I've just spent two days with the inspection department of a city water and heating utility. They still send people into drained tanks, cold boilers and culverts to look for cracks, and they want to stop. They will tender for a caged quadcopter that flies in the dark without satellites, maps the space with a scanning laser radar, and films in 4K by its own light. Other utilities can buy on the same tender, so plan on 150 a year.

What they need:
- It is lowered level through round 600 mm manways, then flies through doors 500 mm wide and 300 mm high.
- Flying mass is 1,820 g, plus a 160 g payload (gas or thickness sensors) on M3 screws underneath.
- It flies for 12 minutes; their energy sheet assumes 700 W. The battery stays under 160 Wh, so that it may travel on passenger aircraft. One gloved hand changes it, and it can't go in upside down.
- It gives at least 9,000 lm, spread upward, ahead and downward. The camera looks from straight up to straight down.
- It lands flat at 2 m/s and meets a wall, flat or corner first, at 1.5 m/s, and flies on with nothing bent. A harder knock should bend the frame, not shatter it: splinters in a tank must be found.
- Somebody will grab it by the camera. Reckon with 50 N.
- Condensate and soot drip on it from above.
- The rotors must stop from the remote and at the drone itself, even if the main computer hangs.
- Their own workshop changes bent cage parts with hand tools.

The tender is scored mostly on price, with a ceiling of 12,000 euros. That leaves us about 4,000 euros to build one, and at most 10,000 euros for tooling in the first year.

---

Axes: x across, y to the tail, z up from just under the side rails. Sizes are in mm.

**1. Bumps size the frame**

My mass sum comes to about 2.09 kg, so I use that for the loads. For margin I size for 2.2 m/s on landing and 1.7 m/s against a flat wall. A landing then brings ½ × 2.09 × 2.2² = 5.1 J. I estimate these peaks, all still to be tested:
- 630 N in a flat landing
- 2,250 N along one arm, side to a wall
- 680 N on each front lamp, head-on
- 420 N from the battery in that last bump

**2. A flat cage, with the rotors under the body**

A ball cage rolls off obstacles well. But a ball round four 127 propellers at this spacing is over 360 across, and the door is 300 high. A flat cage of bows above and below two side rails comes to 400 × 418 × 224.

The propellers reach inward to about 24 from the centre line, while the body is 39 to each side. Above the arms they would cut into the body; hung below the floor they pass under it. The payload then has to hang between them. About 48 remains between the propeller tips across the body, and 35 along it.

**3. Steel tube and aluminium sheet, not carbon**

Carbon would save mass. It also splinters, and seven bow shapes would each need a lay-up tool. Hard 301 stainless tube, 3 across, takes all seven shapes from one bending die, and bends when overloaded. The price aim decides this, and mass pays for it.

The lower bows are the landing gear, so their walls are 0.2 to 0.5; the upper ones are 0.2. The front and rear lower cross bows rise 10 outside x ±82, so that the drone lands on its feet first; in a hard landing the bows' shoulders share the load.

**4. Arms on edge, held at their tips**

The arms are 7075 plate, 2.66 thick, standing on edge. Just outboard of the motor they are 19 deep. A quarter of the landing load, 158 N at a lever of 87, gives 13.7 N m and about 86 MPa. The same section laid flat would see 610 MPa, and 7075 yields near 500.

A side wall threatens to buckle them. A rear arm runs free for 125 and is about 12 deep at its thinnest. With pinned ends, π²EI/L² gives only 0.85 kN; with both ends held it gives four times that, 3.4 kN. So the rail (7075, 1.9 thick, 12 wide) grips the rear arm's tip between two tines 16 long. At the front, the rail turns back and a tab through the arm braces it.

Floor and deck are 2 mm phenolic laminate, 45 apart. The arms' tenons lock into both.

**5. Lift and battery**

| Axis | Needed | Available |
|---|---|---|
| Each rotor | 0.066 N m to hover with payload; about 0.076 at the rear, as I estimate the mass centre 12 behind the rotors' | 0.08 steady |
| Camera tilt | 0.004 N m (40 g, 10 off balance) | 0.06 steady, 0.18 stalled |
| Lidar scan | inside the bought unit | 0.005 steady |

Four rotors at 11 N give 44 N against a loaded weight of 2.25 × 9.81 = 22 N. Each 2306 motor runs on its own two bearings and hangs from a milled aluminium fork astride the arm.

Six cells of 3.85 V and 6.36 Ah hold 147 Wh. A seventh would make 171 Wh, over the limit. The pack slides in from the tail. Keys in the bay meet its bevelled upper edges and refuse it upside down. One hand pinches a tongue and pulls.

**6. Seeing and lighting**

The lidar covers a band of 59°. Upright, it would leave a cone overhead blank, so it leans back 45° and sees straight up. Its dome passes about 11 from the rear top bow.

The camera tilts ±90° in a nylon fork. A 13 g servo sits in one cheek. In the other, a hollow pivot in a 10 × 15 × 4 bearing passes the camera lead. The camera's corners swing at a radius of about 30; the fork's throat is 34 from the axis.

Ten strips of four emitters give 40 × 260 = 10,400 lm. They sit in four aluminium housings on the rails, which spread their heat.

**7. Drips, cables and the stop**

The roof is shut: heat sink and sensor hood sit on silicone, and an O-ring seals the lidar's lead. Two fans draw filtered air in at the tail and send it out through the front bay.

Speed controllers sit on the arm roots, so the motor leads are short. The rear controllers' supply leads run along the floor and are laced clear of the propellers. Leads to the canopy have loops, so that it can be held 50 up while they are plugged in.

A button at the tail and the remote's kill switch both shut a gate in the motor signals. The main computer has no part in it.

**Making, at 150 a year**

- *Floor and deck:* routed; cutter reliefs go into the mortises' sides, so that their ends bear fully.
- *Arms and rails:* cut from 7075 sheet and anodised.
- *14 bows:* bent from tube, all at radius 20.
- *Side sockets (1,800 a year) and crossing clips (3,600):* moulded in glass-filled nylon with 1° draft. Only these repay a mould.
- *Canopy, sensor hood, nose wall, fork, camera shell, battery case, guide and latch keeper, end sockets, shoes, antenna holders, controller covers:* sintered PA12, which needs no tool. Mating pieces get 0.15 a side.
- *Motor mounts, lamps, heat sink:* milled 6061, anodised.
- *Lamp covers:* laser cut. *Pivot:* turned acetal. *Boards:* reflowed FR4.
- *Bought:* motors, propellers, controllers, servo, bearing, camera module, lidar, rangefinders, computer, radio, fans, cells, plugs, standoffs and screws.

**Assembly and service**

1. Screw each motor to its mount, before the arm covers two of the screws; add controller and cover.
2. Join two arms to each rail; add shoes, antenna, lamps and sockets.
3. Fit the floor with battery guide, posts and power board. Drop both side frames into it.
4. Close the fork round the camera, bolt it to the nose wall, and fit this.
5. Add deck, then canopy, then propellers.
6. Bond in the long and slanted bows with their clips, then the cross bows. Slide in the battery.

The upper or lower half of the cage unscrews by its sockets. A single cross bow is changed by cutting away its clips and sockets and bonding in new ones; a long and a slanted bow share their end sockets, so they are changed together.

**Check against the brief**

- *600 manway:* met; the plan fits a 530 circle.
- *500 × 300 door:* met, 400 × 224.
- *1,820 g:* missed, about 2,090 g by estimate, mostly through steel and aluminium; the stronger fork, its clutch and the corner buffers come on top. I know no cheap way to shed 270 g and more: may it weigh that much, and fly for a shorter time?
- *160 g payload:* to be tested. Peak thrust is twice the loaded weight, but the rear motors then hover at about 95% of their steady torque. The mass centre must be worked out with the stronger fork on, and moved forward if need be. Four M3 nuts in the floor take the payload's bracket.
- *12 minutes:* probably missed. 147 Wh / 700 W is 12.6 minutes, with no reserve, but 700 W goes with 1,820 g. Hover power grows as mass^1.5: up to 700 × (2.25 / 1.82)^1.5 = 962 W with the payload, or 9.2 minutes, and a little less with the stronger fork.
- *160 Wh:* met, 147.
- *Battery change:* upside down is refused; the gloved pinch is to be tested.
- *9,000 lm:* to be tested. It is 10,400 nominal, from four strips facing up, two ahead and four down, but the lamps dim from 70 °C, and still air is their weak spot.
- *Camera range:* met, ±90°.
- *Dark flight, mapping, 4K:* the camera module is 4K; the rest is to be tested. Leaning back, the lidar is blind straight ahead and straight down, where only a rangefinder measures distance, so the drone must turn to map what lies ahead. The gaps left in the map are to be worked out.
- *Landing at 2 m/s, flat wall at 1.5 m/s:* to be tested.
- *Corner at 1.5 m/s:* probably missed; I estimate that a front arm takes a set from about 1.1 m/s. A rubber buffer on each front corner must take up the difference, with 1.7 m/s for margin as on the flat wall: ½ × (2.25 × 1.7² − 2.09 × 1.1²) = 2.0 J. Its thickness is to be worked out, and the light tested with it on, as it covers one side of the hottest lamp. The rear corners are to be tested.
- *Bends, doesn't shatter:* to be tested. Steel and aluminium should bend; the laminate plates and the glass-filled clips and sockets may crack, and would then need a tougher material.
- *50 N on the camera:* missed. The fork bears about 21 N for long, by estimate. At the camera's corners, 50 N × 30 mm = 1.5 N m also overpowers the servo. The fork must become 3 times as strong, in thicker nylon and at some cost in mass: 50 / 21 = 2.4, and a quarter more because the 21 N is a guess. A slip clutch at the servo's horn must yield before the gears do; the camera is then turned back to a mark by hand. Where the fork needs the nylon, and how the clutch fits between horn and shell, is still to be worked out.
- *Drips:* to be tested.
- *Stop without the computer:* met by the gate.
- *Workshop repair:* met for whole cage halves; a single bow also needs adhesive.
- *Cost:* not costed. Before release, one drone must be summed against 4,000 euros, and the two moulds and the bending die against 10,000. Bent steel tube, sintered housings and only two moulded shapes serve it.

One more weak spot: a pipe met from below at 0.5 m/s, or a flat roof at about 1 m/s, can press the rear top bow onto the lidar. By a cautious estimate, a flat roof leaves the upper cage bent from about 0.8 m/s. Within half a metre of anything overhead, the flight board holds the climb to 0.5 m/s. That leaves nothing in hand under a pipe. The limit must come down to 0.3, which brings (0.3 / 0.5)² = 0.36 of the energy, and must also hold without the lidar's data.

The model below still lacks the stronger fork, its clutch, the corner buffers and the lower climb limit. It can't be released until these are in, they and all else marked "to be tested" have passed, and the utility has answered on mass and flying time.

design.py (build123d, millimetres) builds the pieces and their assembly, and ends with product, the parts list, where each made piece names the folder of its shop programs. Its other words: bodies: what moves as one, the first standing still; joins: how the copies of a body hold; joints: a tree, each at 0 in the pose drawn; stops: copies that meet at the end of a range; cables: drawn only; order: each copy with the way it comes from, and how far; show: about six seconds of the product at work; bends: pressed aside as the other moves; limbs: a latch, tab or flap that bends as part of its piece; yearly: how many are made in a year; spec: the ratings, loads, sizes and flows of such a product; drives: what moves each axis; tools: tool points with their payload; balances: it walks, flies, swims or balances. Part 1 of 4:

FILE: design.py
"""Caged lidar inspection quadcopter.

x is the drone's left, y points to its tail. Heights count from a datum just under the rails.
"""
import functools
import math

from build123d import *


DATUM = 85  # above the ground
SIDES = (1, -1)
CORNERS = [(1, -1), (-1, -1), (-1, 1), (1, 1)]  # front left, front right, rear right, rear left
UP = (Align.CENTER, Align.CENTER, Align.MIN)
DOWN = (Align.CENTER, Align.CENTER, Align.MAX)

# Holes and screws
M2_HOLE, M25_HOLE, M3_HOLE = 2.2, 2.7, 3.2
M2_THREAD, M2_CORE = 2, 1.6
M2_PRINTED, M3_PRINTED = 2.4, 3.4
TAPPING_PILOT, TAPPING_HOLE, TAPPING_HEAD_ROOM = 1.8, 2.5, 4.8
TAPPING_WIDE = 2.8  # coarse clearance, for screws far apart between two sintered pieces
SPIGOT_D, SPIGOT_H, SPIGOT_SEAT, SPIGOT_SLOT = 4.2, 1, 1.2, 0.6  # two locate a pair of halves; depth of their seats, and travel in the slotted one
M3_HEAD_ROOM = 6.2
M2_INSERT_D, M2_INSERT_L = 3, 3
M3_INSERT_D, M3_INSERT_L = 4, 5.7
RELIEF_R = 1.2  # clears the cutter's radius in square corners
FIT = 0.15  # a side, between sintered pieces

# The rear top bow keeps clear of the lidar up to 1 m/s under a flat roof, and up to 0.5 m/s under a pipe.
ROD_D, BEND_R = 3, 20
UPPER_WALL, LOWER_WALL = 0.2, {"cross": 0.5, "middle": 0.4, "long": 0.3, "slanted": 0.2}  # the lower bows are the landing gear
CROWN_FLAT, CROWN_RISE = 82, 10
CAGE_X, CAGE_Y = 194, 197  # legs of the cross bows, legs of the long bows
CROSS_BOW_Y = (-116, 0, 116)
LONG_BOW_X = 75
SHOULDER_ANGLE, SHOULDER_RISE = 35, 39
SHOULDER_RUN = SHOULDER_RISE / math.tan(math.radians(SHOULDER_ANGLE))
CAGE_Z = {1: 135, -1: -81.5}  # crowns of the upper and lower cross bows
SLANT_ANGLE = {1: 51, -1: 36}
ROD_PITCH = 4  # where two rods cross
SOCKET_BASE, DRAFT = (11, 21), 1
SIDE_SLEEVE, END_SLEEVE = (2.5, 6.6, 5), (3, 8, 5.6)  # thickness of the foot; diameter at the foot's underside and at the mouth
SOCKET_H, SOCKET_BORE, SOCKET_FLOOR = 14, 3.25, 2.5
SOCKET_SCREW, SOCKET_DIMPLE = (2.5, 7), (2.6, 1.1)  # on a diagonal, so that the upper and the lower socket have their own threads in the rail
SLEEVE_FLOOR, SLEEVE_TO, SLEEVE_ROOT_D, KNUCKLE = 7, 23, 8.5, (8, 8)
CLIP_D, CLIP_EARS, CLIP_STEM, CLIP_EDGE = 5.5, 3.5, 8.5, 0.4  # outward and inward from the outer rod
CLIP_SEAT = 3.2  # leaves a bond line of 0.1

RAIL_Z, RAIL_T, RAIL_W = 1, 1.9, 12
RAIL_FACE = {1: RAIL_Z + RAIL_T, -1: RAIL_Z}
RAIL_PAD = (15, 21)
CORNER_ANGLE = 30
REAR_CORNER, FRONT_CORNER = 240, 231  # middle of the rail, measured square to the corner
LOBE_S, LOBE_W = 157, 20  # the rail's lobe, which the arm's tip forks over
TINE_L, TINE_TIP = 16, 4  # two tines on the rear lobe keep the unbraced arm's tip from turning, so that a wall's push doesn't buckle it; length, and half the width over their tips
BRACE_S, BRACE_TAB, BRACE_LOCK, BRACE_END = 68, 7.4, 4.15, 8  # the tab goes through the front arm, and a screw's head behind the arm locks it

ARM_ROOT, ARM_ANGLE, ARM_T, ARM_L = (34, 55), 28, 2.66, 175
ROOT_L, TENONS, TENON_H, LEAD_IN = 32, ((3, 13), (19, 29)), 1.9, 0.6  # tenons
ROOT_WINDOW, ROOT_WINDOW_S = (22, 24, 3), 18  # behind the speed controller
ARM_TOP = ((46, 9.5), (138, 6.5), (146, 9.5))
ARM_TIP_LOW = -4
SHOE_S, SHOE_L, SHOE_SEAT_Z, SHOE_WALL = 166, 12, 8.7, 1.5  # the shoe stands astride the arm's tip, behind a lip on it
SHOE_SCREW, SHOE_FOOT = (-1, 6), (5.2, 3)
SHOE_KEY_T, SHOE_KEY_DEPTH = 2, 2  # a key in the shoe bears in a notch behind the lip, and holds the rail when a landing spreads the cage
SHOE_ROOM = 0.3  # over the arm, so that the arm's fork alone sets the rail's height
PLATE_T, FLOOR_Z, POST_L, POST_D = 2, -21, 45, 5
DECK_Z = FLOOR_Z + POST_L
DECK_TOP = DECK_Z + PLATE_T
FRONT_POST, SIDE_POST, ROOT_POST, TAIL_POST = (51, -75), (34.3, 10), (51, 75), (40, 108.5)
DECK_WINDOW_Y, DECK_WINDOW, LEAD_HOLE = -50, (46, 11), (31, 45.5)
DECK_POCKETS, POCKET_DEPTH = [(0, 16, 22, 54, 4), (0, 98, 48, 22, 4), *[(s * 25, 13, 10, 46, 4) for s in SIDES]], 1.3
GROMMET, GROMMET_HOLE = (6, 10.5, 1), 8  # bore, flange and its height; a plug passes the bore
LACING_W, LACING_T, FLOOR_LACING, ARM_LACING_S, ARM_LACING_Z, BRACE_LACING_Y = 2.5, 0.2, (34.5, -5), 105, (7.7, -7), -135  # keeps the leads from the propellers
PAYLOAD_HOLES, PRESS_NUT = (69.4, 40), (4.2, 5.5, 1.5)  # four M3 press nuts beside the battery take the payload's bracket; hole, body and its height

# Rotors
MOTOR_S, MOTOR_Z = 55.5, -19
MOTOR_CANT, MOTOR_TWIST = 8, 5  # along and across the arm; together they lean each rotor toward the centre line
MOTOR_D, MOTOR_H, MOTOR_BASE, MOTOR_FOOT = 29, 18.3, 24.9, 3.5
MOTOR_CROSS = 16  # 2306 outrunner: four M3 on a cross, which a screw may enter by 3.5
MOTOR_SCREWS = [(s * MOTOR_CROSS / 2, 0) for s in SIDES] + [(0, s * MOTOR_CROSS / 2) for s in SIDES]
STATOR_D, STATOR_STACK, MOTOR_TUBE, MOTOR_SHAFT, MOTOR_SEAT, MOTOR_STUD = 23, 6, 9.2, 4, 11, 13
MOUNT_D, MOUNT_T, MOUNT_H, MOUNT_SEAT, MOUNT_CHEEK = 29, 3.9, 28.5, 6.5, 1.5
MOUNT_GRIP, MOUNT_NOTCH_W, MOUNT_BAY = 2.7, 6.35, (12, 3, 10.9)  # seats of the motor's screws; the bay's diameter, height and place
MOUNT_OFFSET = 0.6  # of the foot, so that a key passes the leaning fork on both sides
MOUNT_FOOT_W, MOUNT_TOP_R, MOUNT_SLOT, MOUNT_OPENING = 13, 3.5, round(ARM_T + 0.1, 1), 6
MOUNT_POCKET, MOUNT_POCKET_PITCH = (8.5, 1.8), 13.2  # four lighten the foot, on the motor's side
MOUNT_SCREW_Z, MOUNT_TIE_Z, MOUNT_TIE_D, MOUNT_ROOT_R, MOUNT_RECESS = (11, 20), 26, 2, 3.3, 1.5
PROP_HUB_D, PROP_HUB_H, PROP_BORE = 13, 6.5, 5.05  # as short as the stock motor's shaft asks
BLADE = [(5, 7, 2.4, 30, 0), (14, 14, 2.2, 30, 0), (26, 20, 2, 28, 0.5), (40, 19, 1.6, 22, 1), (52, 14, 1.2, 17, 2.5), (59, 8, 0.9, 15, 4), (63, 1.6, 0.5, 14, 6)]  # radius, chord, thickness, pitch angle, sweep
PROP_TURN = (-8, -3, 0, 4)
ESC_S, ESC = 19, (18, 30, 5)
ESC_COVER, ESC_COVER_WALL, ESC_SCREW_PITCH = (24, POST_L, 7), 1, 37
ESC_FOOT = (-3.5, 3.2)  # a screw through the floor into the cover holds the arm upright before the deck is on
VENT_D, VENT_PITCH, VENT_COUNT = 2, (4, 3.2), (5, 10)

# Antennas
HOLDER_KNEE, ANTENNA_LEAN = (2.5, 5.3), 42
ANTENNA_D, ANTENNA_NECK, ANTENNA_RUN = 5, 3, (16, 24, 51)  # ends of foot, neck and tip, from the holder's mouth
HOLDER_D, HOLDER_L, HOLDER_DEPTH = 7.6, 19, 10

# Lamps
LED_PITCH, LED_COUNT, LED_BASE, LED_DOME = 12.7, 4, (3.45, 3.45, 0.7), 3  # 3535 package
LED_X = [(k - (LED_COUNT - 1) / 2) * LED_PITCH for k in range(LED_COUNT)]
LED_WINDOW, LED_WINDOW_R = 6, 0.8
STRIP, STRIP_R, STRIP_PAD_X = (47, 9, 1), 1.6, 1.45
LEAD_HOLE_D, BUSH = 5, (4.4, 3)  # a rubber bush, bore and length, lines the hole that a strip's lead and plug pass
THERMISTOR = (2.4, 8)  # in the front pocket of each corner lamp, which runs hottest
HUB, HUB_STRIP_X, HUB_SENSOR_X = (63, 11.6, 1), (-28.3, -22.9, -17.5, 22.9, 28.3), 17.5  # board under each rail that the lamps plug into
LAMP_COVER, LAMP_COVER_R, LAMP_RECESS, LAMP_FIT = (49, 11, 0.38), 1.6, 3, 0.15
LAMP_AT, LAMP_ANGLE = (125.5, -203, 7), 15
LAMP_L, LAMP_TOP_L, LAMP_FACE, LAMP_SLOPE, LAMP_DEPTH = 60, 49, 18, 11, 15
LAMP_H = LAMP_FACE + 2 * LAMP_SLOPE
LAMP_WALL, LAMP_POCKETS = 1, [(37.6, 12), (28.6, 11), (26.6, 10), (24.6, 9), (22.6, 8)]  # height, floor from the face; the steps follow the slanted faces
LAMP_WINDOWS = [(20.6, 7), (18.6, 6), (16.6, 5), (14.6, 4)]  # the deepest steps leave a rib under each lug
LUG_W, LUG_T, LUG_X, LUG_REACH, LUG_HOLE, POCKET_R = 6.5, 4.5, 11, 9.5, 6, 3.3
CORNER_LAMP, CORNER_LAMP_CHAMFER = (55, 14, 17), 2.4
CORNER_LAMP_FACE, CORNER_LAMP_ALONG = 239.5, 57.5
CORNER_LAMP_POCKET = (52.6, 9.2, 1.1)

# Canopy
WALL, PEDESTAL_WALL = 1, 1.5
BODY_X, NOSE_X, NOSE_Y, TAIL_Y = 39, 29.5, -84, 114
ROOF_Z, ROOF_X, BROW_Z, TAIL_Z, SHOULDER_Z = 62, 34, 60, 56, 52
ROOF_END_Y, TAIL_START_Y = 20, 50
SKIRT_Z, SKIRT_Y = 22, 44
EAR = [(30, -78), (56, -83.5), (64, -63.5), (37, -49)]
EAR_Z, EAR_SLOPE, EAR_LEDGE_Z, EAR_LEDGE, EAR_SEAT_Z = 34, 20, 30, 0.8, 30  # its top rises from the tip to the body
EAR_BOSS_D, TAIL_BOSS_D = 9, 10.5
NOSE_LEDGE_X, SHOULDER_RIB_Y, TAIL_BOSS_FOOT = 24, -68, (13, 4)  # the ears' ledge runs on round the nose, and a rib runs forward from each tab
HOOD_W, HOOD_Y, HOOD_Z, HOOD_RIDGE_Y, HOOD_FACE, HOOD_EDGE_R = 35, -105, (44.5, 67.5), -65, 6.5, 1.2
HOOD_SCREW, HOOD_SEAT_Z = (10, -71), 57.8
RANGER, RANGER_EARS, RANGER_SCREW_X = (22.6, 14, 10), (31, 6, 1.5), 13.5
RANGER_LENS_D, RANGER_LENS_X, RANGER_LENS_H, RANGER_Z = 9.5, 6.5, 4.5, 57
DOWN_RANGER_Y = -66
BUTTON_D, BUTTON_HEAD, BUTTON_THREAD, BUTTON_L, BUTTON_TAB, BUTTON_Z = 12, (14, 1.5), 12, 18, 5, 36.5  # 12 mm panel button
FAN, FAN_THROAT, FAN_HOLES, FAN_X, FAN_Z = (25, 25, 6), 23.5, 20, 21.5, 40.4  # two 25 mm fans blow in through the tail
GRILLE_SLOT, GRILLE_PITCH, GRILLE_COUNT = 3.4, 4.5, 5
FILTER, FILTER_GAP, FILTER_RIM = (26, 26, 4), 2, 0.8  # a foam pad ahead of each fan, clear of its screws and tucked behind a lip, so that it is changed by hand

# Heat sink and computer
SINK_Y, SINK_Z, FIN_H, FIN_SLOPE = (-49, 16), 60.5, 7, 13
FIN_COUNT, FIN_T, FIN_GAP = 18, 0.8, 2.9
SINK_POCKETS, SINK_POCKET_R, SINK_POCKET_DEPTH = [(0, 21, 44, 18), (20.5, 0, 17, 40)], 5, 0.7  # in pairs, they lighten the closed plate from below
SINK_W = FIN_COUNT * FIN_T + (FIN_COUNT - 1) * FIN_GAP
TAB_Y, TAB_STEPS, TAB_LOW = (-35, 12), [(35, 61.5), (37.5, 59.5), (40, 57.5)], 49.5
TAB_INSIDE, TAB_ROOT, TAB_UNDER = 38.6, 33.8, 56.2
TAB_SCREW_Y, TAB_SCREW_Z = (-30, 7), 52.5
SINK_MID_Y = sum(SINK_Y) / 2
SINK_BOSS_D, SINK_BOSS_PITCH, SINK_THREAD, CHIP, PAD_T = 5.2, (51, 47), 6, 22, 1.2
CARRIER, CARRIER_Y, MODULE = (58, 86, 1.6), -9, (44, 60, 3.5)

# Lidar
LIDAR_AT, LIDAR_LEAN = (0, 71, 67), 45
LIDAR_BASE, LIDAR_BASE_R, LIDAR_EDGE_R = (62, 55, 18), 6, 1
LIDAR_D, LIDAR_CORE_D, LIDAR_FINS, LIDAR_RING, LIDAR_RING_R = 58, 49, 28, (38, 45), 2.5
DOME_R, DOME_Z = 24.8, 46
LIDAR_SCREWS, LIDAR_SEAT = [(x, y) for x in (-12, 12) for y in (-5, 19)], 3
LIDAR_PLUG_Y, LIDAR_PLUG_D = 7, 12  # the gland of its lead
LIDAR_SEAL, LIDAR_SEAL_SEAT = 2, (17.4, 1.5)  # O-ring 12 x 2 round the gland
PEDESTAL_R, PEDESTAL_FLARE = 22, 11

# Camera, fork and nose wall
TILT_Y, TILT_Z = -168, 17.5
CAMERA, CAMERA_RISE, CAMERA_TOP_R, CAMERA_FOOT_R, CAMERA_EDGE_R = (66, 38, 57), 1, 14, 8, 3
CAMERA_SHOULDER, CAMERA_SHOULDER_R = (12, 8), 7  # run and drop of the slopes beside its ridge
LENS_X, LENS_Z, LENS_D, LENS_GLASS_D, LENS_BULGE = 12.5, -1, 26, 23, 3.5
LENS_COLLAR = (33, 1)  # diameter and height of the blend round the lens
LENS_BOSS_L, LENS_LEAD_IN, LENS_LEAD_ANGLE = 5, 1.4, 18  # the gasket enters the lens's seat from inside, over a cone with rounded edges
BLANK_X, BLANK = -15.5, (21, 23, 0.4)  # shallow panel beside the lens
CAMERA_SCREWS = [(x, z) for x in (-24, 24) for z in (-20.5, 20.5)]
CAMERA_SPIGOTS = CAMERA_SCREWS[::3]  # on a diagonal
SENSOR_BOARD, SENSOR_PITCH, SENSOR_Y = 30, 24, -3
FORK_X, FORK_INSIDE, FORK_H, FORK_WALL = 62, 34, 19.5, 1
FORK_Y, FORK_THROAT_Y, CHEEK_PANEL = (-184.5, -108), -134, (12, 0.4)
FORK_SCREWS = [(s * x, y) for s in SIDES for x, y in ((38.5, -180), (57, -140), (27, -113))]
FORK_SPIGOTS = FORK_SCREWS[::3][::-1]  # beside the bearing and beside the servo
THROAT_POST_D, THROAT_RIB = 4.4, (2, 4)  # a post in each corner of the throat, and a rib from it to the rear wall, low enough for the leads to pass
NECK_W, NECK_Z = 46, (0, 12)
TRUSS_X, TRUSS_T, TRUSS_BOLT_Z = 42, 3, (6, -13)
NOSE_T, WING_T, NOSE_BOSS, COLUMN_X = 2, 4, (28, -78.5), (24.5, 31)
SERVO, SERVO_EAR_X, SERVO_AXIS = (22.8, 12.2), 44.4, 6.1  # 13 g micro servo
SERVO_EARS, SERVO_EAR_T, SERVO_UP, SERVO_DOWN = 32.3, 2.5, 6.8, 15.9
SERVO_COLLAR, SERVO_SPLINE, HORN_REACH, HORN_T, HORN_HUB, HORN_W = (11.6, 4), (4.8, 3), 18, 1.5, 7.2, (5.3, 3)
SERVO_TOP = SERVO_UP + SERVO_COLLAR[1]
HORN_TOP = SERVO_TOP + SERVO_SPLINE[1] + 1.2
BEARING, BEARING_X = (10, 15, 4), 35.5  # 6700
PIVOT_X, PIVOT_FLANGE, PIVOT_NECK_D, PIVOT_BORE, PIVOT_L = 29.5, (14, 1.5), 11, 8.2, 10.5  # the bore passes the camera lead's plug
PIVOT_SEAT_D = BEARING[0] + 0.05

BOARD_T = 1.6
POWER_BOARD, POWER_Y, POWER_HOLES, POWER_POST = (60, 46), -56, (52, 32), 15
POWER_Z = FLOOR_Z + POWER_POST
XT90, XT90_L, XT90_PINS, XT90_NOSE, XT90_BODY, XT90_LEAD_IN = (21, 10.4), 22, 10.9, 11, 10, 0.7  # XT90 plug and socket
XT90_Y, XT90_FLOAT = -30.4, 0.3  # the battery meets its stop before the socket bottoms, and the socket floats in the battery
FLIGHT_BOARD, FLIGHT_Y, FLIGHT_HOLES, DAMPER = (56, 48), 16, 30.5, (7, 9)  # the usual 30.5 x 30.5 stack
DAMPER_THREAD = 4
DRIVER_BOARD, DRIVER_Y, DRIVER_HOLES, DRIVER_POST = (62, 30), -27, (54, 22), 7
PORT_BOARD, PORT_Y, PORT_Z, PORT_SCREW_Y = (48, 23.2), -71.1, 24.5, (-77, -64)
USB_A, USB_A_MOUTH, USB_A_LIPS, USB_A_X = (13.1, 14, 5.7), (12.5, 5.1), (14.4, 0.7, 7), 15  # USB type A receptacles; behind the fork they take angled plugs
USB_C, USB_C_X = (8.9, 7.3, 3.2), -15  # USB type C receptacle, flush with the nose
RADIO, RADIO_Y, RADIO_HOLES = (44, 36, 9), 66, (38, 30)
USB_A_PINS, USB_A_LEGS, USB_A_LEG_HOLE, XT90_PAD_Y, XT90_LEG = 13, (13.14, 10.29), 2.3, 24.6, 3.6  # from the sockets' mouths, by their data sheets
XT30_X, XT30_Y, XT30_PINS, XT30_HOLE = {-1: 17.5, 1: 24.3}, -52.2, 5, 1.8  # XT30 sockets for the front and rear speed controllers
XT30_MATED, PH_MATED, SH_MATED, PH_SIDE, SH_SIDE = 19, 8, 6.3, (2.4, 2), (1.5, 1.3)  # heights of mated plugs; side entry: height of the wires, reach past the board's edge
POWER_PORTS = {"computer": (14.5, -75), "lamps": (0, -75), "radio": (-8.7, -75), "flight": (-16, -75)}
DRIVER_PORTS = {"supply": (0, -35.75), "lamps": [(s * 12.5, -35.75) for s in SIDES], "dimmer": (0, -15.5)}
FLIGHT_INSET = 3.4  # of its side-entry sockets from the edge
FLIGHT_SIDE, (FLIGHT_FRONT, FLIGHT_REAR) = FLIGHT_BOARD[0] / 2 - FLIGHT_INSET, (FLIGHT_Y + s * (FLIGHT_INSET - FLIGHT_BOARD[1] / 2) for s in SIDES)
FLIGHT_PORTS = {"rotors": [(sx * FLIGHT_SIDE, FLIGHT_Y + sy * 17) for sx, sy in CORNERS], "dimmer": (-FLIGHT_SIDE, 11), "servo": (FLIGHT_SIDE, 11),
                "supply": (-7.5, FLIGHT_FRONT), "ranger": (7.5, FLIGHT_FRONT), "receiver": (-7.5, FLIGHT_REAR), "button": (-0.5, FLIGHT_REAR), "computer": (6.5, FLIGHT_REAR)}
PORT_LEAD = (-14, -63)

# Battery
STOP_Y, OVERTRAVEL = -30, 1.5  # the battery can go this far past its latch, more than the pieces between them scatter; a buffer pushes it back onto the barb
BUFFER, BUFFER_Z, BUFFER_WALL = (30, 5.6, 9), FLOOR_Z + 2.5, 2  # sponge 8 thick under the battery's socket, drawn as squeezed: about 20 N; it is new with every pack
BATTERY_W, BATTERY_Z, BATTERY_Y, BATTERY_WALL = 61, (FLOOR_Z + 0.05, 22), (STOP_Y + OVERTRAVEL, 148), 1
BATTERY_SPLIT, CAP_RISE = POWER_Z + BOARD_T, 4
BATTERY_KEY = 4  # its upper edges are bevelled, so that the bay refuses it upside down
CELL, CELL_COUNT, CELL_PLAY, CELL_TAB_X = (56, 141, 6.25), 6, 0.5, 21
BATTERY_BOARD, BATTERY_BOARD_Y = (50, 37), BATTERY_Y[0] + XT90_BODY  # it stands in a groove at each side, and floats with the socket
BULKHEAD_T, END_PAD = 3, (26, 2, 36)  # between the cells' tabs; foam 3 thick, drawn as squeezed: one pad at the bulkhead, two at the rear wall
BULKHEAD_Y = BATTERY_BOARD_Y + BOARD_T + FIT
CELL_Y = BULKHEAD_Y + BULKHEAD_T + END_PAD[1] + CELL[1] / 2
BATTERY_CAP_Y = CELL_Y + CELL[1] / 2 + END_PAD[1] + BATTERY_WALL
CAP_BOSS_D, CAP_BOSS_ROOM, CAP_POST_D = 5, 0.5, 7.2  # the pack's bosses, their room in the cap's seats, and the posts that hold these
CELL_RIB_W, CELL_RIB_PITCH = 6, 100  # broad ribs keep the cells off the side walls
CELLS_TOP = BATTERY_Z[0] + BATTERY_WALL + CELL_COUNT * CELL[2]
BATTERY_SCREWS, CAP_SCREWS, CAP_BOSS_L = [(s * 20, BATTERY_Y[0] + 5.5) for s in SIDES], [(s * 23, z) for s in SIDES for z in (-15, 14)], 8
GUIDE_T, GUIDE_H, GUIDE_FLARE, GUIDE_MOUTH_L, STOP = 1.1, 8, (2.4, 6), 11, (9, 2.7, 9)  # walls of the bay; flare of its mouth; width and thickness of the stops, length of their ribs
PEG_D, PEG_HOLE = 3.3, 3.5
FLOOR_PEGS, DECK_PEGS, KEEPER_PEG = [(28.5, -33.5), (33.5, 36), (33.5, 100)], [(28.6, -29.5), (28.6, 106)], (18, TAIL_POST[1])
KEEPER_W, KEEPER_T, KEEPER_BAR = 9, 4, 3
LATCH_W, LATCH_T, LATCH_GAP, LATCH_BARB = 22, 2.6, 3, 2.3  # a tongue under the battery's cap; the floor, a gap above it, ends its travel
LATCH_ROOT, LATCH_TIP, LATCH_LIP = 143, 98, 5
CAP_RIB_T, CAP_RIB_END = 1.2, 3  # a rib in the cap keeps the tongue's root from turning; its thickness, and its width at both ends
LATCH_Z = FLOOR_Z - PLATE_T - LATCH_GAP


def sin(a):
    return math.sin(math.radians(a))


def cos(a):
    return math.cos(math.radians(a))


def both_sides(points):
    """The points and their mirror images across x = 0."""
    return [(s * p[0], *p[1:]) for s in SIDES for p in points]


def symmetric(half):
    """A whole outline from its left half."""
    return [*half, *[(-p[0], *p[1:]) for p in reversed(half)]]


def grid(pitch, y=0):
    return [(sx * pitch[0] / 2, y + sy * pitch[1] / 2) for sx, sy in CORNERS]


def outline(corners):
    """A face from corners (x, y) or (x, y, radius)."""
    ends = []
    for before, at, after in zip([corners[-1], *corners], corners, [*corners[1:], corners[0]]):
        p = Vector(at[:2])
        a, b = (Vector(before[:2]) - p).normalized(), (Vector(after[:2]) - p).normalized()
        r, half = at[2] if len(at) > 2 else 0, a.get_angle(b) / 2
        reach = r * cos(half) / sin(half)
        ends.append((p + a * reach, p + (a + b).normalized() * (r / sin(half) - r), p + b * reach) if r else (p,))
    edges = []
    for this, following in zip(ends, [*ends[1:], ends[0]]):
        if len(this) == 3:
            edges.append(Edge.make_three_point_arc(*this))
        edges.append(Edge.make_line(this[-1], following[0]))
    face = Face(Wire(edges))
    return face if face.normal_at().Z > 0 else -face


def corners_of(edges):
    """Corners of an outline given as edges (point, heading, radius of the corner that follows)."""
    found = []
    for (p, a, r), (q, b, _) in zip(edges, [*edges[1:], edges[0]]):
        run = ((q[0] - p[0]) * sin(b) - (q[1] - p[1]) * cos(b)) / sin(b - a)
        found.append((p[0] + run * cos(a), p[1] + run * sin(a), r))
    return found


def block(x, y, z):
    """A box between two values on each axis."""
    low, high = [min(v) for v in (x, y, z)], [max(v) for v in (x, y, z)]
    return Solid.make_box(*(b - a for a, b in zip(low, high)), Plane(low))


def rod(a, b, d):
    """A cylinder from a to b."""
    way = Vector(b) - Vector(a)
    return Solid.make_cylinder(d / 2, way.length, Plane(a, z_dir=way))


def span(width, middle=0):
    return middle - width / 2, middle + width / 2


def facing(point, way):
    """A place at the point whose z axis points that way."""
    return Location(Plane(point, z_dir=way))


def plan(place, x, y, z=0):
    return tuple((place * Pos(x, y, z)).position)[:2]


def arm_frame(sx, sy):
    """x runs out along the arm from its root."""
    return Pos(sx * ARM_ROOT[0], sy * ARM_ROOT[1]) * Rot(0, 0, math.degrees(math.atan2(sy * sin(ARM_ANGLE), sx * cos(ARM_ANGLE))))


MOUNT_ON_ARM = Pos(MOTOR_S, 0, MOTOR_Z) * Rot(0, -MOTOR_CANT, 0)
MOUNT_FOOT = Pos(0, -MOUNT_OFFSET) * Rot(-MOTOR_TWIST, 0, 0)
LIDAR_FRAME = Pos(LIDAR_AT) * Rot(-LIDAR_LEAN, 0, 0)
HOLDER_ON_FOOT = Pos(HOLDER_KNEE[0], 0, HOLDER_KNEE[1]) * Rot(0, -ANTENNA_LEAN, 0)
BAY = [-sx * sy for sx, sy in CORNERS]  # the side of each arm that looks into the side bay


def front_lamp_frame(side):
    """On the middle of the lamp's face; y points into the lamp."""
    return Pos(side * LAMP_AT[0], *LAMP_AT[1:]) * Rot(0, 0, side * LAMP_ANGLE)


def corner_lamp_frame(side):
    return Rot(0, 0, side * (90 - CORNER_ANGLE)) * Pos(-side * CORNER_LAMP_ALONG, -CORNER_LAMP_FACE, RAIL_FACE[1])


# Lamp faces: z points out of each row of emitters
FRONT_LAMP_FACES = [Rot(90, 0, 0), *[Pos(0, LAMP_SLOPE / 2, s * (LAMP_FACE + LAMP_SLOPE) / 2) * Rot(90 - s * 45, 0, 0) for s in SIDES]]
CORNER_LAMP_FACES = [Pos(0, CORNER_LAMP[1] / 2, s * CORNER_LAMP[2] / 2) * Rot(90 - s * 90, 0, 0) for s in SIDES]
FRONT_LUG_Z = RAIL_FACE[1] - LAMP_AT[2]
FRONT_LAMP_SCREWS = [(s * LUG_X, LAMP_DEPTH + LUG_HOLE) for s in SIDES]
CORNER_LAMP_SCREWS = [(s * LUG_X, CORNER_LAMP[1] + LUG_HOLE) for s in SIDES]


# ---------------------------------------------------------------- cage

def slant_reach(level):
    """From the rail to the crown of a slanted bow, which passes just inside the cross bows' shoulders."""
    shoulder = abs(CAGE_Z[level] - RAIL_FACE[level]) - SHOULDER_RISE
    inside = (CAGE_X - LONG_BOW_X) * sin(SHOULDER_ANGLE) + shoulder * cos(SHOULDER_ANGLE) - ROD_PITCH
    return inside / sin(SHOULDER_ANGLE + SLANT_ANGLE[level])


def bow_size(kind, level):
    """Half the span and the height of a bow, on its centre line."""
    crown = abs(CAGE_Z[level] - RAIL_FACE[level]) - SOCKET_FLOOR
    return {"long": (CAGE_Y, crown - ROD_PITCH), "slanted": (CAGE_Y, slant_reach(level) - SLEEVE_FLOOR)}.get(kind, (CAGE_X, crown))


def bow_corners(kind, level):
    """Foot, knee and crest of each side, on the centre line."""
    half, height = bow_size(kind, level)
    crest = [(half - SHOULDER_RUN, height)]
    if (kind, level) == ("cross", -1):
        crest = [(half - SHOULDER_RUN * (1 - CROWN_RISE / SHOULDER_RISE), height - CROWN_RISE), (CROWN_FLAT, height)]
    return symmetric([(half, 0), (half, height - SHOULDER_RISE), *crest])


def bow_wall(kind, level):
    return UPPER_WALL if level > 0 else LOWER_WALL[kind]


def bow(kind, level):
    corners = bow_corners(kind, level)
    with BuildPart() as part:
        with BuildLine(Plane.XZ) as path:
            FilletPolyline(*corners, radius=BEND_R)
        with BuildSketch():
            with Locations(corners[0]):
                Circle(ROD_D / 2)
                Circle(ROD_D / 2 - bow_wall(kind, level), mode=Mode.SUBTRACT)
        sweep(path=path.wire())
    return part.part


def make_upper_cross_bow():
    return bow("cross", 1)


def make_lower_cross_bow():
    return bow("cross", -1)


def make_lower_middle_bow():
    return bow("middle", -1)


def make_upper_long_bow():
    return bow("long", 1)


def make_lower_long_bow():
    return bow("long", -1)


def make_upper_slanted_bow():
    return bow("slanted", 1)


def make_lower_slanted_bow():
    return bow("slanted", -1)


def socket_screws(hand=1):
    return [(s * hand * SOCKET_SCREW[0], s * SOCKET_SCREW[1]) for s in SIDES]


def socket(sleeve, slant=None):
    """A foot with a tapered upright sleeve for a rod, and with a second sleeve on a knuckle if a slant is given."""
    foot, root_d, mouth_d = sleeve
    with BuildPart() as part:
        with BuildSketch():
            RectangleRounded(*SOCKET_BASE, 3)
        extrude(amount=foot, taper=DRAFT)
        Cone(root_d / 2, mouth_d / 2, SOCKET_H, align=UP)
        fillet(part.edges().filter_by_position(Axis.Z, foot - 0.1, foot + 0.1).sort_by(SortBy.LENGTH)[-1], 1)
        mouths = [Pos(0, 0, SOCKET_H)]
        if slant:
            along = Rot(0, 90 - slant, 0)
            with Locations(along):
                Cone(SLEEVE_ROOT_D / 2, mouth_d / 2, SLEEVE_TO, align=UP)
                with Locations((0, 0, SLEEVE_FLOOR + 1)):
                    Cylinder(KNUCKLE[0] / 2, KNUCKLE[1], rotation=(90, 0, 0))
            split(bisect_by=Plane.XY)
            mouths.append(along * Pos(0, 0, SLEEVE_TO))
        for mouth, depth in zip(mouths, (SOCKET_H - SOCKET_FLOOR, SLEEVE_TO - SLEEVE_FLOOR)):
            with Locations(mouth):
                Cone(SOCKET_BORE / 2 - 0.07, SOCKET_BORE / 2 + 0.05, depth, align=DOWN, mode=Mode.SUBTRACT)
                Cone(SOCKET_BORE / 2, SOCKET_BORE / 2 + 0.3, 0.4, align=DOWN, mode=Mode.SUBTRACT)
        with Locations(*socket_screws()):
            Cylinder(M2_PRINTED / 2, foot, align=UP, mode=Mode.SUBTRACT)
        with Locations(*socket_screws(-1)):  # room for the tips of the opposite socket's screws
            Cone(SOCKET_DIMPLE[0] / 2, SOCKET_DIMPLE[0] / 2 - 0.1, SOCKET_DIMPLE[1], align=UP, mode=Mode.SUBTRACT)
    return part.part


def make_side_socket():
    return socket(SIDE_SLEEVE)


def make_upper_end_socket():
    return socket(END_SLEEVE, SLANT_ANGLE[1])


def make_lower_end_socket():
    return socket(END_SLEEVE, SLANT_ANGLE[-1])


def make_clip():
    """A fork at each end: the long one is bonded on the inner rod, along y, in a jig; the short one takes the outer rod, and is filled with toughened epoxy."""
    with BuildPart() as part:
        for way, rod_z, end, plane in ((1, 0, CLIP_EARS, Plane.YZ), (-1, -ROD_PITCH, -CLIP_STEM, Plane.XZ)):
            with BuildSketch(Plane.XY.offset(-ROD_PITCH / 2)):
                Circle(CLIP_D / 2)
            extrude(amount=end + ROD_PITCH / 2, taper=DRAFT)
            fillet(part.edges().group_by(Axis.Z)[-1 if way > 0 else 0], CLIP_EDGE)
            with BuildSketch(plane):
                with Locations((0, rod_z)):
                    Circle(CLIP_SEAT / 2)
                add(outline(symmetric([(CLIP_SEAT / 2, rod_z), (CLIP_SEAT / 2 + abs(end - rod_z) * sin(DRAFT), end)])))
            extrude(amount=CLIP_D, both=True, mode=Mode.SUBTRACT)
    return part.part


# ---------------------------------------------------------------- frame

def rail_threads():
    """Places of the rail's tapped holes, by diameter: for sockets and shoes, and for the screw that locks the brace."""
    sockets = [(CAGE_X, y) for y in CROSS_BOW_Y] + [(LONG_BOW_X, s * CAGE_Y) for s in SIDES]
    shoes = [plan(arm_frame(1, end), SHOE_S + SHOE_SCREW[0], s * SHOE_SCREW[1]) for end in SIDES for s in SIDES]
    return {M2_THREAD: [(x + u, y + v) for x, y in sockets for hand in SIDES for u, v in socket_screws(hand)] + shoes, 3: [plan(arm_frame(1, -1), BRACE_S, BRACE_LOCK)]}


def make_rail():
    """The left rail; turned over, it is the right one."""
    rear, front, lamp, corner = arm_frame(1, 1), arm_frame(1, -1), front_lamp_frame(1), corner_lamp_frame(1)
    w, pad_x, pad_y, a, c = RAIL_W / 2, RAIL_PAD[0] / 2, RAIL_PAD[1] / 2, ARM_ANGLE, CORNER_ANGLE
    rear_corner = lambda r: (r * cos(c), r * sin(c))
    mouth, taper = LOBE_S - TINE_L, math.degrees(math.atan2(LOBE_W / 2 - TINE_TIP, TINE_L))
    edges = [
        ((LONG_BOW_X - pad_x, 0), 90, 4), ((0, CAGE_Y + pad_y), 0, 2.5), ((LONG_BOW_X + pad_x, 0), 90, 1.5),  # tail pad
        ((0, CAGE_Y + w), 0, 30), (rear_corner(REAR_CORNER + w), 90 + c, 30), ((CAGE_X + w, 0), 90, 15),
        (((FRONT_CORNER + w) * cos(c), -(FRONT_CORNER + w) * sin(c)), 90 - c, 1),
        (plan(corner, CORNER_LAMP[0] / 2 + 0.5, 0), -c, RELIEF_R), (plan(corner, 0, CORNER_LAMP[1] + FIT), 90 - c, 4),  # behind the lamps
        (plan(lamp, 0, LAMP_DEPTH + FIT), LAMP_ANGLE, 1.5),
        ((LONG_BOW_X + pad_x, 0), 90, 4), ((0, -CAGE_Y - pad_y), 0, 4), ((LONG_BOW_X - w, 0), 90, 20),  # nose pad and brace
        (plan(front, BRACE_S - w, 0), 90 - a, 0.5), (plan(front, 0, -ARM_T / 2 - RELIEF_R), -a, RELIEF_R),
        (plan(front, BRACE_S - BRACE_TAB / 2, 0), 90 - a, 3), (plan(front, 0, BRACE_END), -a, 3),
        (plan(front, BRACE_S + BRACE_TAB / 2, 0), 90 - a, RELIEF_R), (plan(front, 0, -ARM_T / 2 - RELIEF_R), -a, 0.5),
        (plan(front, BRACE_S + w, 0), 90 - a, 8), ((LONG_BOW_X + w, 0), 90, 4),
        (plan(lamp, 0, LAMP_DEPTH + FIT + RAIL_W), LAMP_ANGLE, 6),
        (plan(front, LOBE_S, 0), 90 - a, 3), (plan(front, 0, LOBE_W / 2), -a, 2), ((CAGE_X - w, 0), 90, 2),
        (plan(rear, 0, -LOBE_W / 2), a, 3), (plan(rear, mouth, -TINE_TIP), a - taper, 1), (plan(rear, mouth, 0), 90 + a, 1),  # rear lobe and its tines
        (plan(rear, mouth, TINE_TIP), a + taper, 3), (plan(rear, 0, LOBE_W / 2), a, 5),
        (rear_corner(REAR_CORNER - w), 90 + c, 18), ((0, CAGE_Y - w), 0, 1.5), ((LONG_BOW_X + pad_x, 0), 90, 2.5), ((0, CAGE_Y - pad_y), 0, 4)]
    with BuildPart() as part:
        with BuildSketch():
            add(outline(corners_of(edges)))
            with Locations(rear):  # the slot between the tines and its lead-in; the reliefs lie in its sides, so that the arm's fork bears on the whole of its end
                add(outline([(mouth, -MORTISE_W / 2 - LEAD_IN), (mouth + LEAD_IN, -MORTISE_W / 2), (LOBE_S, -MORTISE_W / 2),
                             (LOBE_S, MORTISE_W / 2), (mouth + LEAD_IN, MORTISE_W / 2), (mouth, MORTISE_W / 2 + LEAD_IN)]), mode=Mode.SUBTRACT)
                with Locations((LOBE_S - RELIEF_R, 0)):
                    SlotCenterToCenter(MORTISE_W, 2 * RELIEF_R, rotation=90, mode=Mode.SUBTRACT)
            for d, spots in rail_threads().items():
                with Locations(*spots):
                    Circle(d / 2, mode=Mode.SUBTRACT)
            with Locations(*[plan(lamp, *p) for p in FRONT_LAMP_SCREWS], *[plan(corner, *p) for p in CORNER_LAMP_SCREWS]):
                Circle(M3_HOLE / 2, mode=Mode.SUBTRACT)
        extrude(amount=RAIL_T)
    return part.part

def make_arm():
    """Lies flat here: x runs along the arm, y is its height on the drone."""
    on_mount = lambda x, z: tuple((MOUNT_ON_ARM * Pos(x, 0, z)).position)[::2]
    middle, slot = RAIL_Z + RAIL_T / 2, RAIL_T + 0.1
    lip, lip_top, fork = SHOE_S + SHOE_L / 2 + 0.05, SHOE_SEAT_Z + SHOE_WALL, LOBE_S - 0.05
    with BuildPart() as part:
        with BuildSketch():
            add(outline([(-1, FLOOR_Z, 0.5), (-1, DECK_Z, 0.5), (ROOT_L, DECK_Z, 1), (*ARM_TOP[0], 3), (*ARM_TOP[1], 10), (*ARM_TOP[2], 10),
                         (LOBE_S + 2, SHOE_SEAT_Z, 20), (lip, SHOE_SEAT_Z), (lip, lip_top, 0.3), (ARM_L, lip_top, 1),
                         (ARM_L, ARM_TIP_LOW, 2), (LOBE_S - 4.5, ARM_TIP_LOW, 20), (*on_mount(15, MOUNT_SEAT), 20), (*on_mount(-20.5, MOUNT_SEAT), 1.5), (ROOT_L, FLOOR_Z, 0.5)]))
            for z, out in ((DECK_Z, 1), (FLOOR_Z, -1)):
                for a, b in TENONS:
                    add(outline([(a, z - out), (b, z - out), (b, z + out * TENON_H, 0.5), (a, z + out * TENON_H, 0.5)]))
                    with Locations((a - RELIEF_R, z), (b + RELIEF_R, z)):
                        Circle(RELIEF_R, mode=Mode.SUBTRACT)
            with Locations((lip - RELIEF_R, SHOE_SEAT_Z)):  # the notch for the shoe's key
                SlotCenterToCenter(2 * SHOE_KEY_DEPTH, 2 * RELIEF_R, rotation=90, mode=Mode.SUBTRACT)
            with Locations(((fork + ARM_L) / 2, middle)):  # the fork that takes the rail's edge on a flat root, and its lead-in
                Rectangle(ARM_L - fork, slot, mode=Mode.SUBTRACT)
            with Locations((fork + RELIEF_R, middle)):
                SlotCenterToCenter(slot, 2 * RELIEF_R, rotation=90, mode=Mode.SUBTRACT)
            add(outline([(ARM_L, middle - slot / 2 - LEAD_IN), (ARM_L, middle + slot / 2 + LEAD_IN), (ARM_L - 2 * (slot / 2 + LEAD_IN), middle)]), mode=Mode.SUBTRACT)
            with Locations((ROOT_WINDOW_S, (FLOOR_Z + DECK_Z) / 2)):
                RectangleRounded(*ROOT_WINDOW, mode=Mode.SUBTRACT)
            with Locations((BRACE_S, middle)):
                SlotCenterToCenter(BRACE_TAB, slot, mode=Mode.SUBTRACT)
            with Locations(*[on_mount(0, z) for z in MOUNT_SCREW_Z]):
                Circle(M3_HOLE / 2, mode=Mode.SUBTRACT)
            with Locations(*[(ESC_S, (FLOOR_Z + DECK_Z + s * ESC_SCREW_PITCH) / 2) for s in SIDES]):
                Circle(M2_HOLE / 2, mode=Mode.SUBTRACT)
        extrude(amount=ARM_T / 2, both=True)
    return part.part


MORTISES = [(arm_frame(*corner) * Pos((a + b) / 2, 0), b - a + 0.1) for corner in CORNERS for a, b in TENONS]  # place and length
MORTISE_W = ARM_T + 0.1


def centre_plate(half, windows, holes, inner_face, pockets=()):
    """Floor or deck: mortises for the arms, holes for posts and nose wall, windows and pockets (x, y, width, length, radius) and holes [(diameter, places)]."""
    with BuildPart() as part:
        with BuildSketch():
            add(outline(symmetric(half)))
            for place, length in MORTISES:
                with Locations(place):
                    Rectangle(length, MORTISE_W, mode=Mode.SUBTRACT)
                    with GridLocations(length - 2 * RELIEF_R, 0, 2, 1):  # the reliefs lie in the sides, so that the whole of each end bears
                        SlotCenterToCenter(MORTISE_W, 2 * RELIEF_R, rotation=90, mode=Mode.SUBTRACT)
            for x, y, width, length, radius in windows:
                with Locations((x, y)):
                    RectangleRounded(width, length, radius, mode=Mode.SUBTRACT)
            for d, places in [(M3_HOLE, both_sides([FRONT_POST, SIDE_POST, ROOT_POST, TAIL_POST, NOSE_BOSS])), *holes]:
                with Locations(*places):
                    Circle(d / 2, mode=Mode.SUBTRACT)
        extrude(amount=PLATE_T)
        with BuildSketch(Plane.XY.offset(inner_face)):  # lead-ins for the tenons
            for place, length in MORTISES:
                with Locations(place):
                    SlotOverall(length - LEAD_IN, MORTISE_W + 2 * LEAD_IN)
        extrude(amount=(LEAD_IN + 0.1) * (-1 if inner_face else 1), taper=45, mode=Mode.SUBTRACT)
        for x, y, width, length, radius in pockets:
            with BuildSketch():
                with Locations((x, y)):
                    RectangleRounded(width, length, radius)
            extrude(amount=POCKET_DEPTH, mode=Mode.SUBTRACT)
    return part.part


COVER_FEET = [plan(arm_frame(*corner), ESC_S + ESC_FOOT[0], bay * (ARM_T / 2 + ESC_FOOT[1])) for corner, bay in zip(CORNERS, BAY)]
LEAD_HOLES = [(sx * LEAD_HOLE[0], sy * LEAD_HOLE[1]) for sx, sy in CORNERS]
PLATE_NOSE = [(NOSE_X + 1, NOSE_Y - 1, 2), (56.5, NOSE_Y - 1, 3), (66, -63, 3)]
PLATE_TAIL = [(66, 63, 3), (57, 81, 4), (BODY_X, 84, 3), (BODY_X, 101, 2), (45, 104, 3), (45, TAIL_Y, 4)]


def make_floor():
    windows = [(0, y, 52, 38, 7) for y in (-7, 35, 77)] + [(0, -42, 40, 22, 5)]
    holes = [(M3_HOLE, grid(POWER_HOLES, POWER_Y) + both_sides([FLOOR_LACING])), (M2_HOLE, both_sides([(RANGER_SCREW_X, DOWN_RANGER_Y)])), (RANGER_LENS_D + 0.5, both_sides([(RANGER_LENS_X, DOWN_RANGER_Y)])),
             (TAPPING_HOLE, COVER_FEET), (PEG_HOLE, both_sides([*FLOOR_PEGS, KEEPER_PEG])), (PRESS_NUT[0], grid(PAYLOAD_HOLES))]
    return centre_plate([*PLATE_NOSE[1:], (BODY_X, -46.5, 4), (BODY_X, 46.5, 4), *PLATE_TAIL], windows, holes, PLATE_T)


def make_deck():
    """Behind the lamp driver it has pockets for windows, except at the radio, so that the fans' air goes forward over the boards."""
    waist, notch = BODY_X - WALL - FIT, PORT_BOARD[0] / 2 + 0.3
    half = [(notch, PORT_Y + PORT_BOARD[1] / 2 + 1, 1.2), (notch, NOSE_Y - 1, 1), (NOSE_X + 1, NOSE_Y - 1, 2), (36, -81, 2), *PLATE_NOSE[1:], (waist, -48.5, 2), (waist, 48.5, 2), *PLATE_TAIL]
    windows = [(0, DECK_WINDOW_Y, *DECK_WINDOW, 4), (0, DRIVER_Y, 42, 22, 5), (0, RADIO_Y, 31, 34, 4)]
    holes = [(M3_HOLE, grid((FLIGHT_HOLES, FLIGHT_HOLES), FLIGHT_Y)), (M25_HOLE, grid(DRIVER_HOLES, DRIVER_Y) + grid(RADIO_HOLES, RADIO_Y)), (GROMMET_HOLE, LEAD_HOLES), (PEG_HOLE, both_sides(DECK_PEGS))]
    return centre_plate(half, windows, holes, 0, DECK_POCKETS)


def make_press_nut():
    """Its knurled shank, below z = 0, cuts into the floor; it is drawn at the knurl's root"""
    hole, body, height = PRESS_NUT
    with BuildPart() as part:
        Cylinder(body / 2, height, align=UP)
        Cylinder(hole / 2 + 0.045, height, align=DOWN)
        Cylinder(1.5, 2 * height, mode=Mode.SUBTRACT)
    return part.part


def make_grommet():
    bore, flange, height = GROMMET
    with BuildPart() as part:
        Cylinder(GROMMET_HOLE / 2, PLATE_T, align=UP)
        with Locations((0, 0, -height), (0, 0, PLATE_T)):
            Cylinder(flange / 2, height, align=UP)
        Cylinder(bore / 2, 2 * (PLATE_T + height), mode=Mode.SUBTRACT)
    return part.part


def lacing(corners):
    """Flat twine tied round a section (x, z) of the frame and the leads on it."""
    inside = outline(corners)
    with BuildPart() as part:
        with BuildSketch(Plane.XZ):
            add(Face(inside.outer_wire().offset_2d(LACING_T)))
            add(inside, mode=Mode.SUBTRACT)
        extrude(amount=LACING_W / 2, both=True)
    return part.part


def make_floor_lacing():
    x, under, over = FLOOR_LACING[0] + 0.95, FLOOR_Z - PLATE_T, FLOOR_Z + 4.7
    return lacing([(x, under), (BODY_X, under), (BODY_X + 0.9, FLOOR_Z + 1), (BODY_X + 0.9, over, 1), (BODY_X - 1.5, over, 1), (x, FLOOR_Z)])


def make_arm_lacing():
    (top, low), side = ARM_LACING_Z, ARM_T / 2
    return lacing([(-side, low), (side, low), (side + 1.3, 4.2), (side + 1.3, 5.4), (side, top), (-side, top)])


def make_brace_lacing():
    return lacing(symmetric([(RAIL_W / 2, RAIL_FACE[1]), (RAIL_W / 2, RAIL_Z), (0.8, RAIL_Z - 2.55)]))


def make_tip_shoe():
    """Stands astride the arm's tip and is screwed to the rail on both sides; z = 0 is the arm's upper edge."""
    low, (foot_w, foot_t) = RAIL_FACE[1] - SHOE_SEAT_Z, SHOE_FOOT
    width = ARM_T + 2 * SHOE_WALL
    with BuildPart() as part:
        with BuildSketch(Plane.XY.offset(low)):
            Rectangle(SHOE_L, width)
        extrude(amount=SHOE_WALL - low)
        fillet(part.edges().filter_by(Axis.X).group_by(Axis.Z)[-1], 1)
        with BuildSketch(Plane.XY.offset(low)):
            half = [(-SHOE_L / 2, width / 2), SHOE_SCREW, (SHOE_L / 2, width / 2)]  # gussets from the screws to the shoe's ends
            add(outline(half + [(x, -y) for x, y in reversed(half)]))
            with Locations((SHOE_SCREW[0], 0)):
                SlotCenterToCenter(2 * SHOE_SCREW[1], foot_w, rotation=90)
                with GridLocations(0, 2 * SHOE_SCREW[1], 1, 2):
                    Circle(M2_PRINTED / 2, mode=Mode.SUBTRACT)
        extrude(amount=foot_t)
        with BuildSketch(Plane.YZ):
            add(outline(symmetric([(ARM_T / 2 + 0.1, SHOE_ROOM), (ARM_T / 2 + 0.1, low + LEAD_IN), (ARM_T / 2 + 0.1 + LEAD_IN, low)])))
        extrude(amount=SHOE_L, both=True, mode=Mode.SUBTRACT)
        with BuildSketch(Plane.XZ):  # the key and its lead-in
            with Locations(((SHOE_L - SHOE_KEY_T) / 2, 0)):
                add(outline(symmetric([(SHOE_KEY_T / 2, SHOE_ROOM), (SHOE_KEY_T / 2, -SHOE_KEY_DEPTH), (SHOE_KEY_T / 2 - LEAD_IN, -SHOE_KEY_DEPTH - LEAD_IN)])))
        extrude(amount=width / 2, both=True)
    return part.part


def make_antenna_holder():
    """A tip shoe with a knee that leans the antenna inward."""
    with BuildPart() as part:
        add(make_tip_shoe())
        with Locations((HOLDER_KNEE[0], 0, SHOE_WALL / 2)):
            Cylinder(HOLDER_D / 2 - 0.5, HOLDER_KNEE[1] - SHOE_WALL / 2, align=UP)
        with Locations(HOLDER_ON_FOOT):
            Sphere(HOLDER_D / 2 + 0.1)
            Cylinder(HOLDER_D / 2, HOLDER_L, align=UP)
            with Locations((0, 0, HOLDER_L)):
                Cylinder(ANTENNA_D / 2 + 0.1, HOLDER_DEPTH, align=DOWN, mode=Mode.SUBTRACT)
                Cone(ANTENNA_D / 2 + 0.1, ANTENNA_D / 2 + 0.4, 0.4, align=DOWN, mode=Mode.SUBTRACT)
            with Locations((1 - HOLDER_D / 2, 0, HOLDER_L - HOLDER_DEPTH)):  # the lead leaves through the holder's underside
                Box(HOLDER_D, 2.4, 6, align=DOWN, mode=Mode.SUBTRACT)
    return part.part


def make_antenna():
    foot, neck, tip = ANTENNA_RUN
    r, n = ANTENNA_D / 2, ANTENNA_NECK / 2
    with BuildPart() as part:
        with BuildSketch(Plane.XZ):
            add(outline([(0, -HOLDER_DEPTH), (r, -HOLDER_DEPTH), (r, foot - 1), (n, foot), (n, neck), (r, neck + 1), (r, tip, 1.5), (0, tip)]))
        revolve(axis=Axis.Z)
    return part.part


# ---------------------------------------------------------------- rotors

def mount_cheek():
    """The tapered upright with its flared root, seen across the arm."""
    toe = MOUNT_FOOT_W / 2 + MOUNT_ROOT_R
    return outline(symmetric([(toe, MOUNT_T - 1), (toe, MOUNT_T), (MOUNT_FOOT_W / 2, MOUNT_T, MOUNT_ROOT_R), (MOUNT_TOP_R, MOUNT_H, MOUNT_TOP_R - 0.5)]))


def make_motor_mount():
    """A fork astride the arm, on a wedge-shaped foot; turned half round, it fits the arms of the other hand."""
    foot = Plane(MOUNT_FOOT)
    with BuildPart() as part:
        with BuildSketch(Plane.XY.offset(MOUNT_T)):
            with Locations((0, -MOUNT_OFFSET)):
                Circle(MOUNT_D / 2)
        extrude(amount=-2 * MOUNT_T)
        split(bisect_by=foot)
        with BuildSketch(Plane.XZ):
            add(mount_cheek())
        extrude(amount=MOUNT_SLOT / 2 + MOUNT_CHEEK, both=True)
        add(block(span(MOUNT_D), span(MOUNT_SLOT), (MOUNT_SEAT - 0.1, MOUNT_H + 1)), mode=Mode.SUBTRACT)
        with BuildSketch(Plane.YZ):  # lead-in for the arm
            add(outline([(MOUNT_SLOT / 2 + LEAD_IN, MOUNT_H), (-MOUNT_SLOT / 2 - LEAD_IN, MOUNT_H), (0, MOUNT_H - MOUNT_SLOT / 2 - LEAD_IN)]))
        extrude(amount=MOUNT_D / 2, both=True, mode=Mode.SUBTRACT)
        with BuildSketch(foot.offset(MOUNT_GRIP)):  # notches for the two screws under the arm
            with GridLocations(2 * MOTOR_CROSS, 0, 2, 1):
                SlotCenterToCenter(MOTOR_CROSS, MOUNT_NOTCH_W)
        extrude(amount=MOUNT_H, mode=Mode.SUBTRACT)
        with BuildSketch(foot.offset(MOUNT_GRIP)):  # bays for the two beside the fork
            with GridLocations(0, 2 * MOUNT_BAY[2] + MOUNT_D, 1, 2):
                SlotCenterToCenter(MOUNT_D, MOUNT_BAY[0], rotation=90)
        extrude(amount=MOUNT_BAY[1], mode=Mode.SUBTRACT)
        with Locations(foot):
            with Locations(*MOTOR_SCREWS):
                Cylinder(M3_HOLE / 2, MOUNT_GRIP, align=UP, mode=Mode.SUBTRACT)
            Cylinder(MOUNT_OPENING / 2, MOUNT_RECESS, align=UP, mode=Mode.SUBTRACT)  # clears the shaft's screw
            with GridLocations(MOUNT_POCKET_PITCH, MOUNT_POCKET_PITCH, 2, 2):
                Cylinder(MOUNT_POCKET[0] / 2, MOUNT_POCKET[1], align=UP, mode=Mode.SUBTRACT)
        for z, d in [*[(z, M3_HOLE) for z in MOUNT_SCREW_Z], (MOUNT_TIE_Z, MOUNT_TIE_D)]:
            add(rod((0, -MOUNT_D, z), (0, MOUNT_D, z), d), mode=Mode.SUBTRACT)
    return part.part


def make_motor_base():
    with BuildPart() as part:
        Cylinder(MOTOR_BASE / 2, MOTOR_FOOT, align=UP)
        Cylinder(MOTOR_TUBE / 2, MOTOR_H - 3, align=UP)  # holds the two 4 x 9 x 4 bearings
        with PolarLocations(MOTOR_BASE / 2, 4, 45):
            Cylinder(4.2, MOTOR_FOOT, align=UP, mode=Mode.SUBTRACT)
        with Locations(*MOTOR_SCREWS):
            Cylinder(1.5, MOTOR_FOOT, align=UP, mode=Mode.SUBTRACT)
        Cylinder(MOTOR_SHAFT / 2 + 0.03, MOTOR_H, align=UP, mode=Mode.SUBTRACT)
    return part.part


def make_motor_stator():
    with BuildPart() as part:
        with Locations((0, 0, (MOTOR_FOOT + MOTOR_H - 2.6) / 2)):
            Cylinder(STATOR_D / 2, STATOR_STACK)
            Cylinder(STATOR_D / 2 - 1, MOTOR_H - 3.4 - MOTOR_FOOT)  # twelve coils
            Cylinder(MOTOR_TUBE / 2, MOTOR_H, mode=Mode.SUBTRACT)
            with PolarLocations(STATOR_D * 0.42, 12):
                Box(7, 0.9, MOTOR_H, mode=Mode.SUBTRACT)
    return part.part


def make_motor_bell():
    with BuildPart() as part:
        with BuildSketch(Plane.XY.offset(MOTOR_FOOT + 0.5)):
            Circle(MOTOR_D / 2)
            Circle(MOTOR_D / 2 - 1.2, mode=Mode.SUBTRACT)
            with PolarLocations(STATOR_D / 2 + 1.2, 14):  # magnets
                Rectangle(1.8, 4)
        extrude(amount=MOTOR_H - MOTOR_FOOT - 3)
        with BuildSketch(Plane.XY.offset(MOTOR_H - 2.5)):
            Circle(MOTOR_D / 2)
            with PolarLocations((MOTOR_SEAT + STATOR_D) / 4 + 0.3, 6, 30):
                RectangleRounded(5.4, 5, 1, mode=Mode.SUBTRACT)
        extrude(amount=1.5)
        chamfer(part.edges().group_by(Axis.Z)[-1].sort_by(SortBy.LENGTH)[-1], 0.6)
        add([rod((0, 0, MOTOR_H - 2.5), (0, 0, MOTOR_H), MOTOR_SEAT), rod((0, 0, 0.5), (0, 0, MOTOR_H), MOTOR_SHAFT), rod((0, 0, MOTOR_H), (0, 0, MOTOR_H + MOTOR_STUD), 5)])
    return part.part


def make_propeller_cw():
    """Three blades, 127 across; it blows along +z."""
    with BuildPart() as blade:
        for radius, chord, thickness, pitch, swept in BLADE:
            with BuildSketch(Plane.YZ.offset(radius)):
                with Locations((-swept * cos(pitch), PROP_HUB_H / 2 + swept * sin(pitch))):
                    Ellipse(chord / 2, thickness / 2, rotation=-pitch)
        loft()
    with BuildPart() as part:
        Cylinder(PROP_HUB_D / 2, PROP_HUB_H, align=UP)
        with PolarLocations(0, 3):
            add(blade.part)
        Cylinder(PROP_BORE / 2, PROP_HUB_H, align=UP, mode=Mode.SUBTRACT)
    return part.part


def make_propeller_ccw():
    with BuildPart() as part:
        add(make_propeller_cw())
        mirror(about=Plane.XZ, mode=Mode.REPLACE)
    return part.part


def make_speed_controller():
    with BuildPart() as part:
        Box(*ESC[:2], 3.6, align=UP)
        with GridLocations(7, 8, 2, 3):  # six transistors
            Box(5, 6, ESC[2], align=UP)
    return part.part


def make_controller_cover():
    width, length, height = ESC_COVER
    room = height - ESC_COVER_WALL
    with BuildPart() as part:
        with BuildSketch():
            RectangleRounded(width, length, 2)
        extrude(amount=height)
        Box(width - 2 * ESC_COVER_WALL, length - 2 * ESC_COVER_WALL, room, align=UP, mode=Mode.SUBTRACT)
        Box(width, ESC[1] - 2, room - 0.8, align=UP, mode=Mode.SUBTRACT)  # ways for the wires
        with GridLocations(0, ESC_SCREW_PITCH, 1, 2):
            Box(7, 6.6, room, align=UP)
        for end in SIDES:  # either end may stand on the floor
            x, z = ESC_FOOT
            add(block((x - 2.5, 0), (end * (ESC[1] / 2 + 0.2), end * length / 2), (0, room)))
            add(rod((x, end * (length / 2 - 6.6), z), (x, end * length / 2, z), TAPPING_PILOT), mode=Mode.SUBTRACT)
        with Locations((0, 0, height)):
            with GridLocations(*VENT_PITCH, *VENT_COUNT):
                Box(VENT_D + 0.6, VENT_D, ESC_COVER_WALL, align=DOWN, mode=Mode.SUBTRACT)
            with GridLocations(4 * VENT_PITCH[0], (VENT_COUNT[1] + 2) * VENT_PITCH[1] - 1, 2, 2), GridLocations(0, VENT_PITCH[1], 1, 2):
                Box(VENT_D + 0.6, VENT_D, ESC_COVER_WALL, align=DOWN, mode=Mode.SUBTRACT)
            with GridLocations(0, ESC_SCREW_PITCH, 1, 2):
                CounterBoreHole(M2_PRINTED / 2, 2.2, 2)
    return part.part
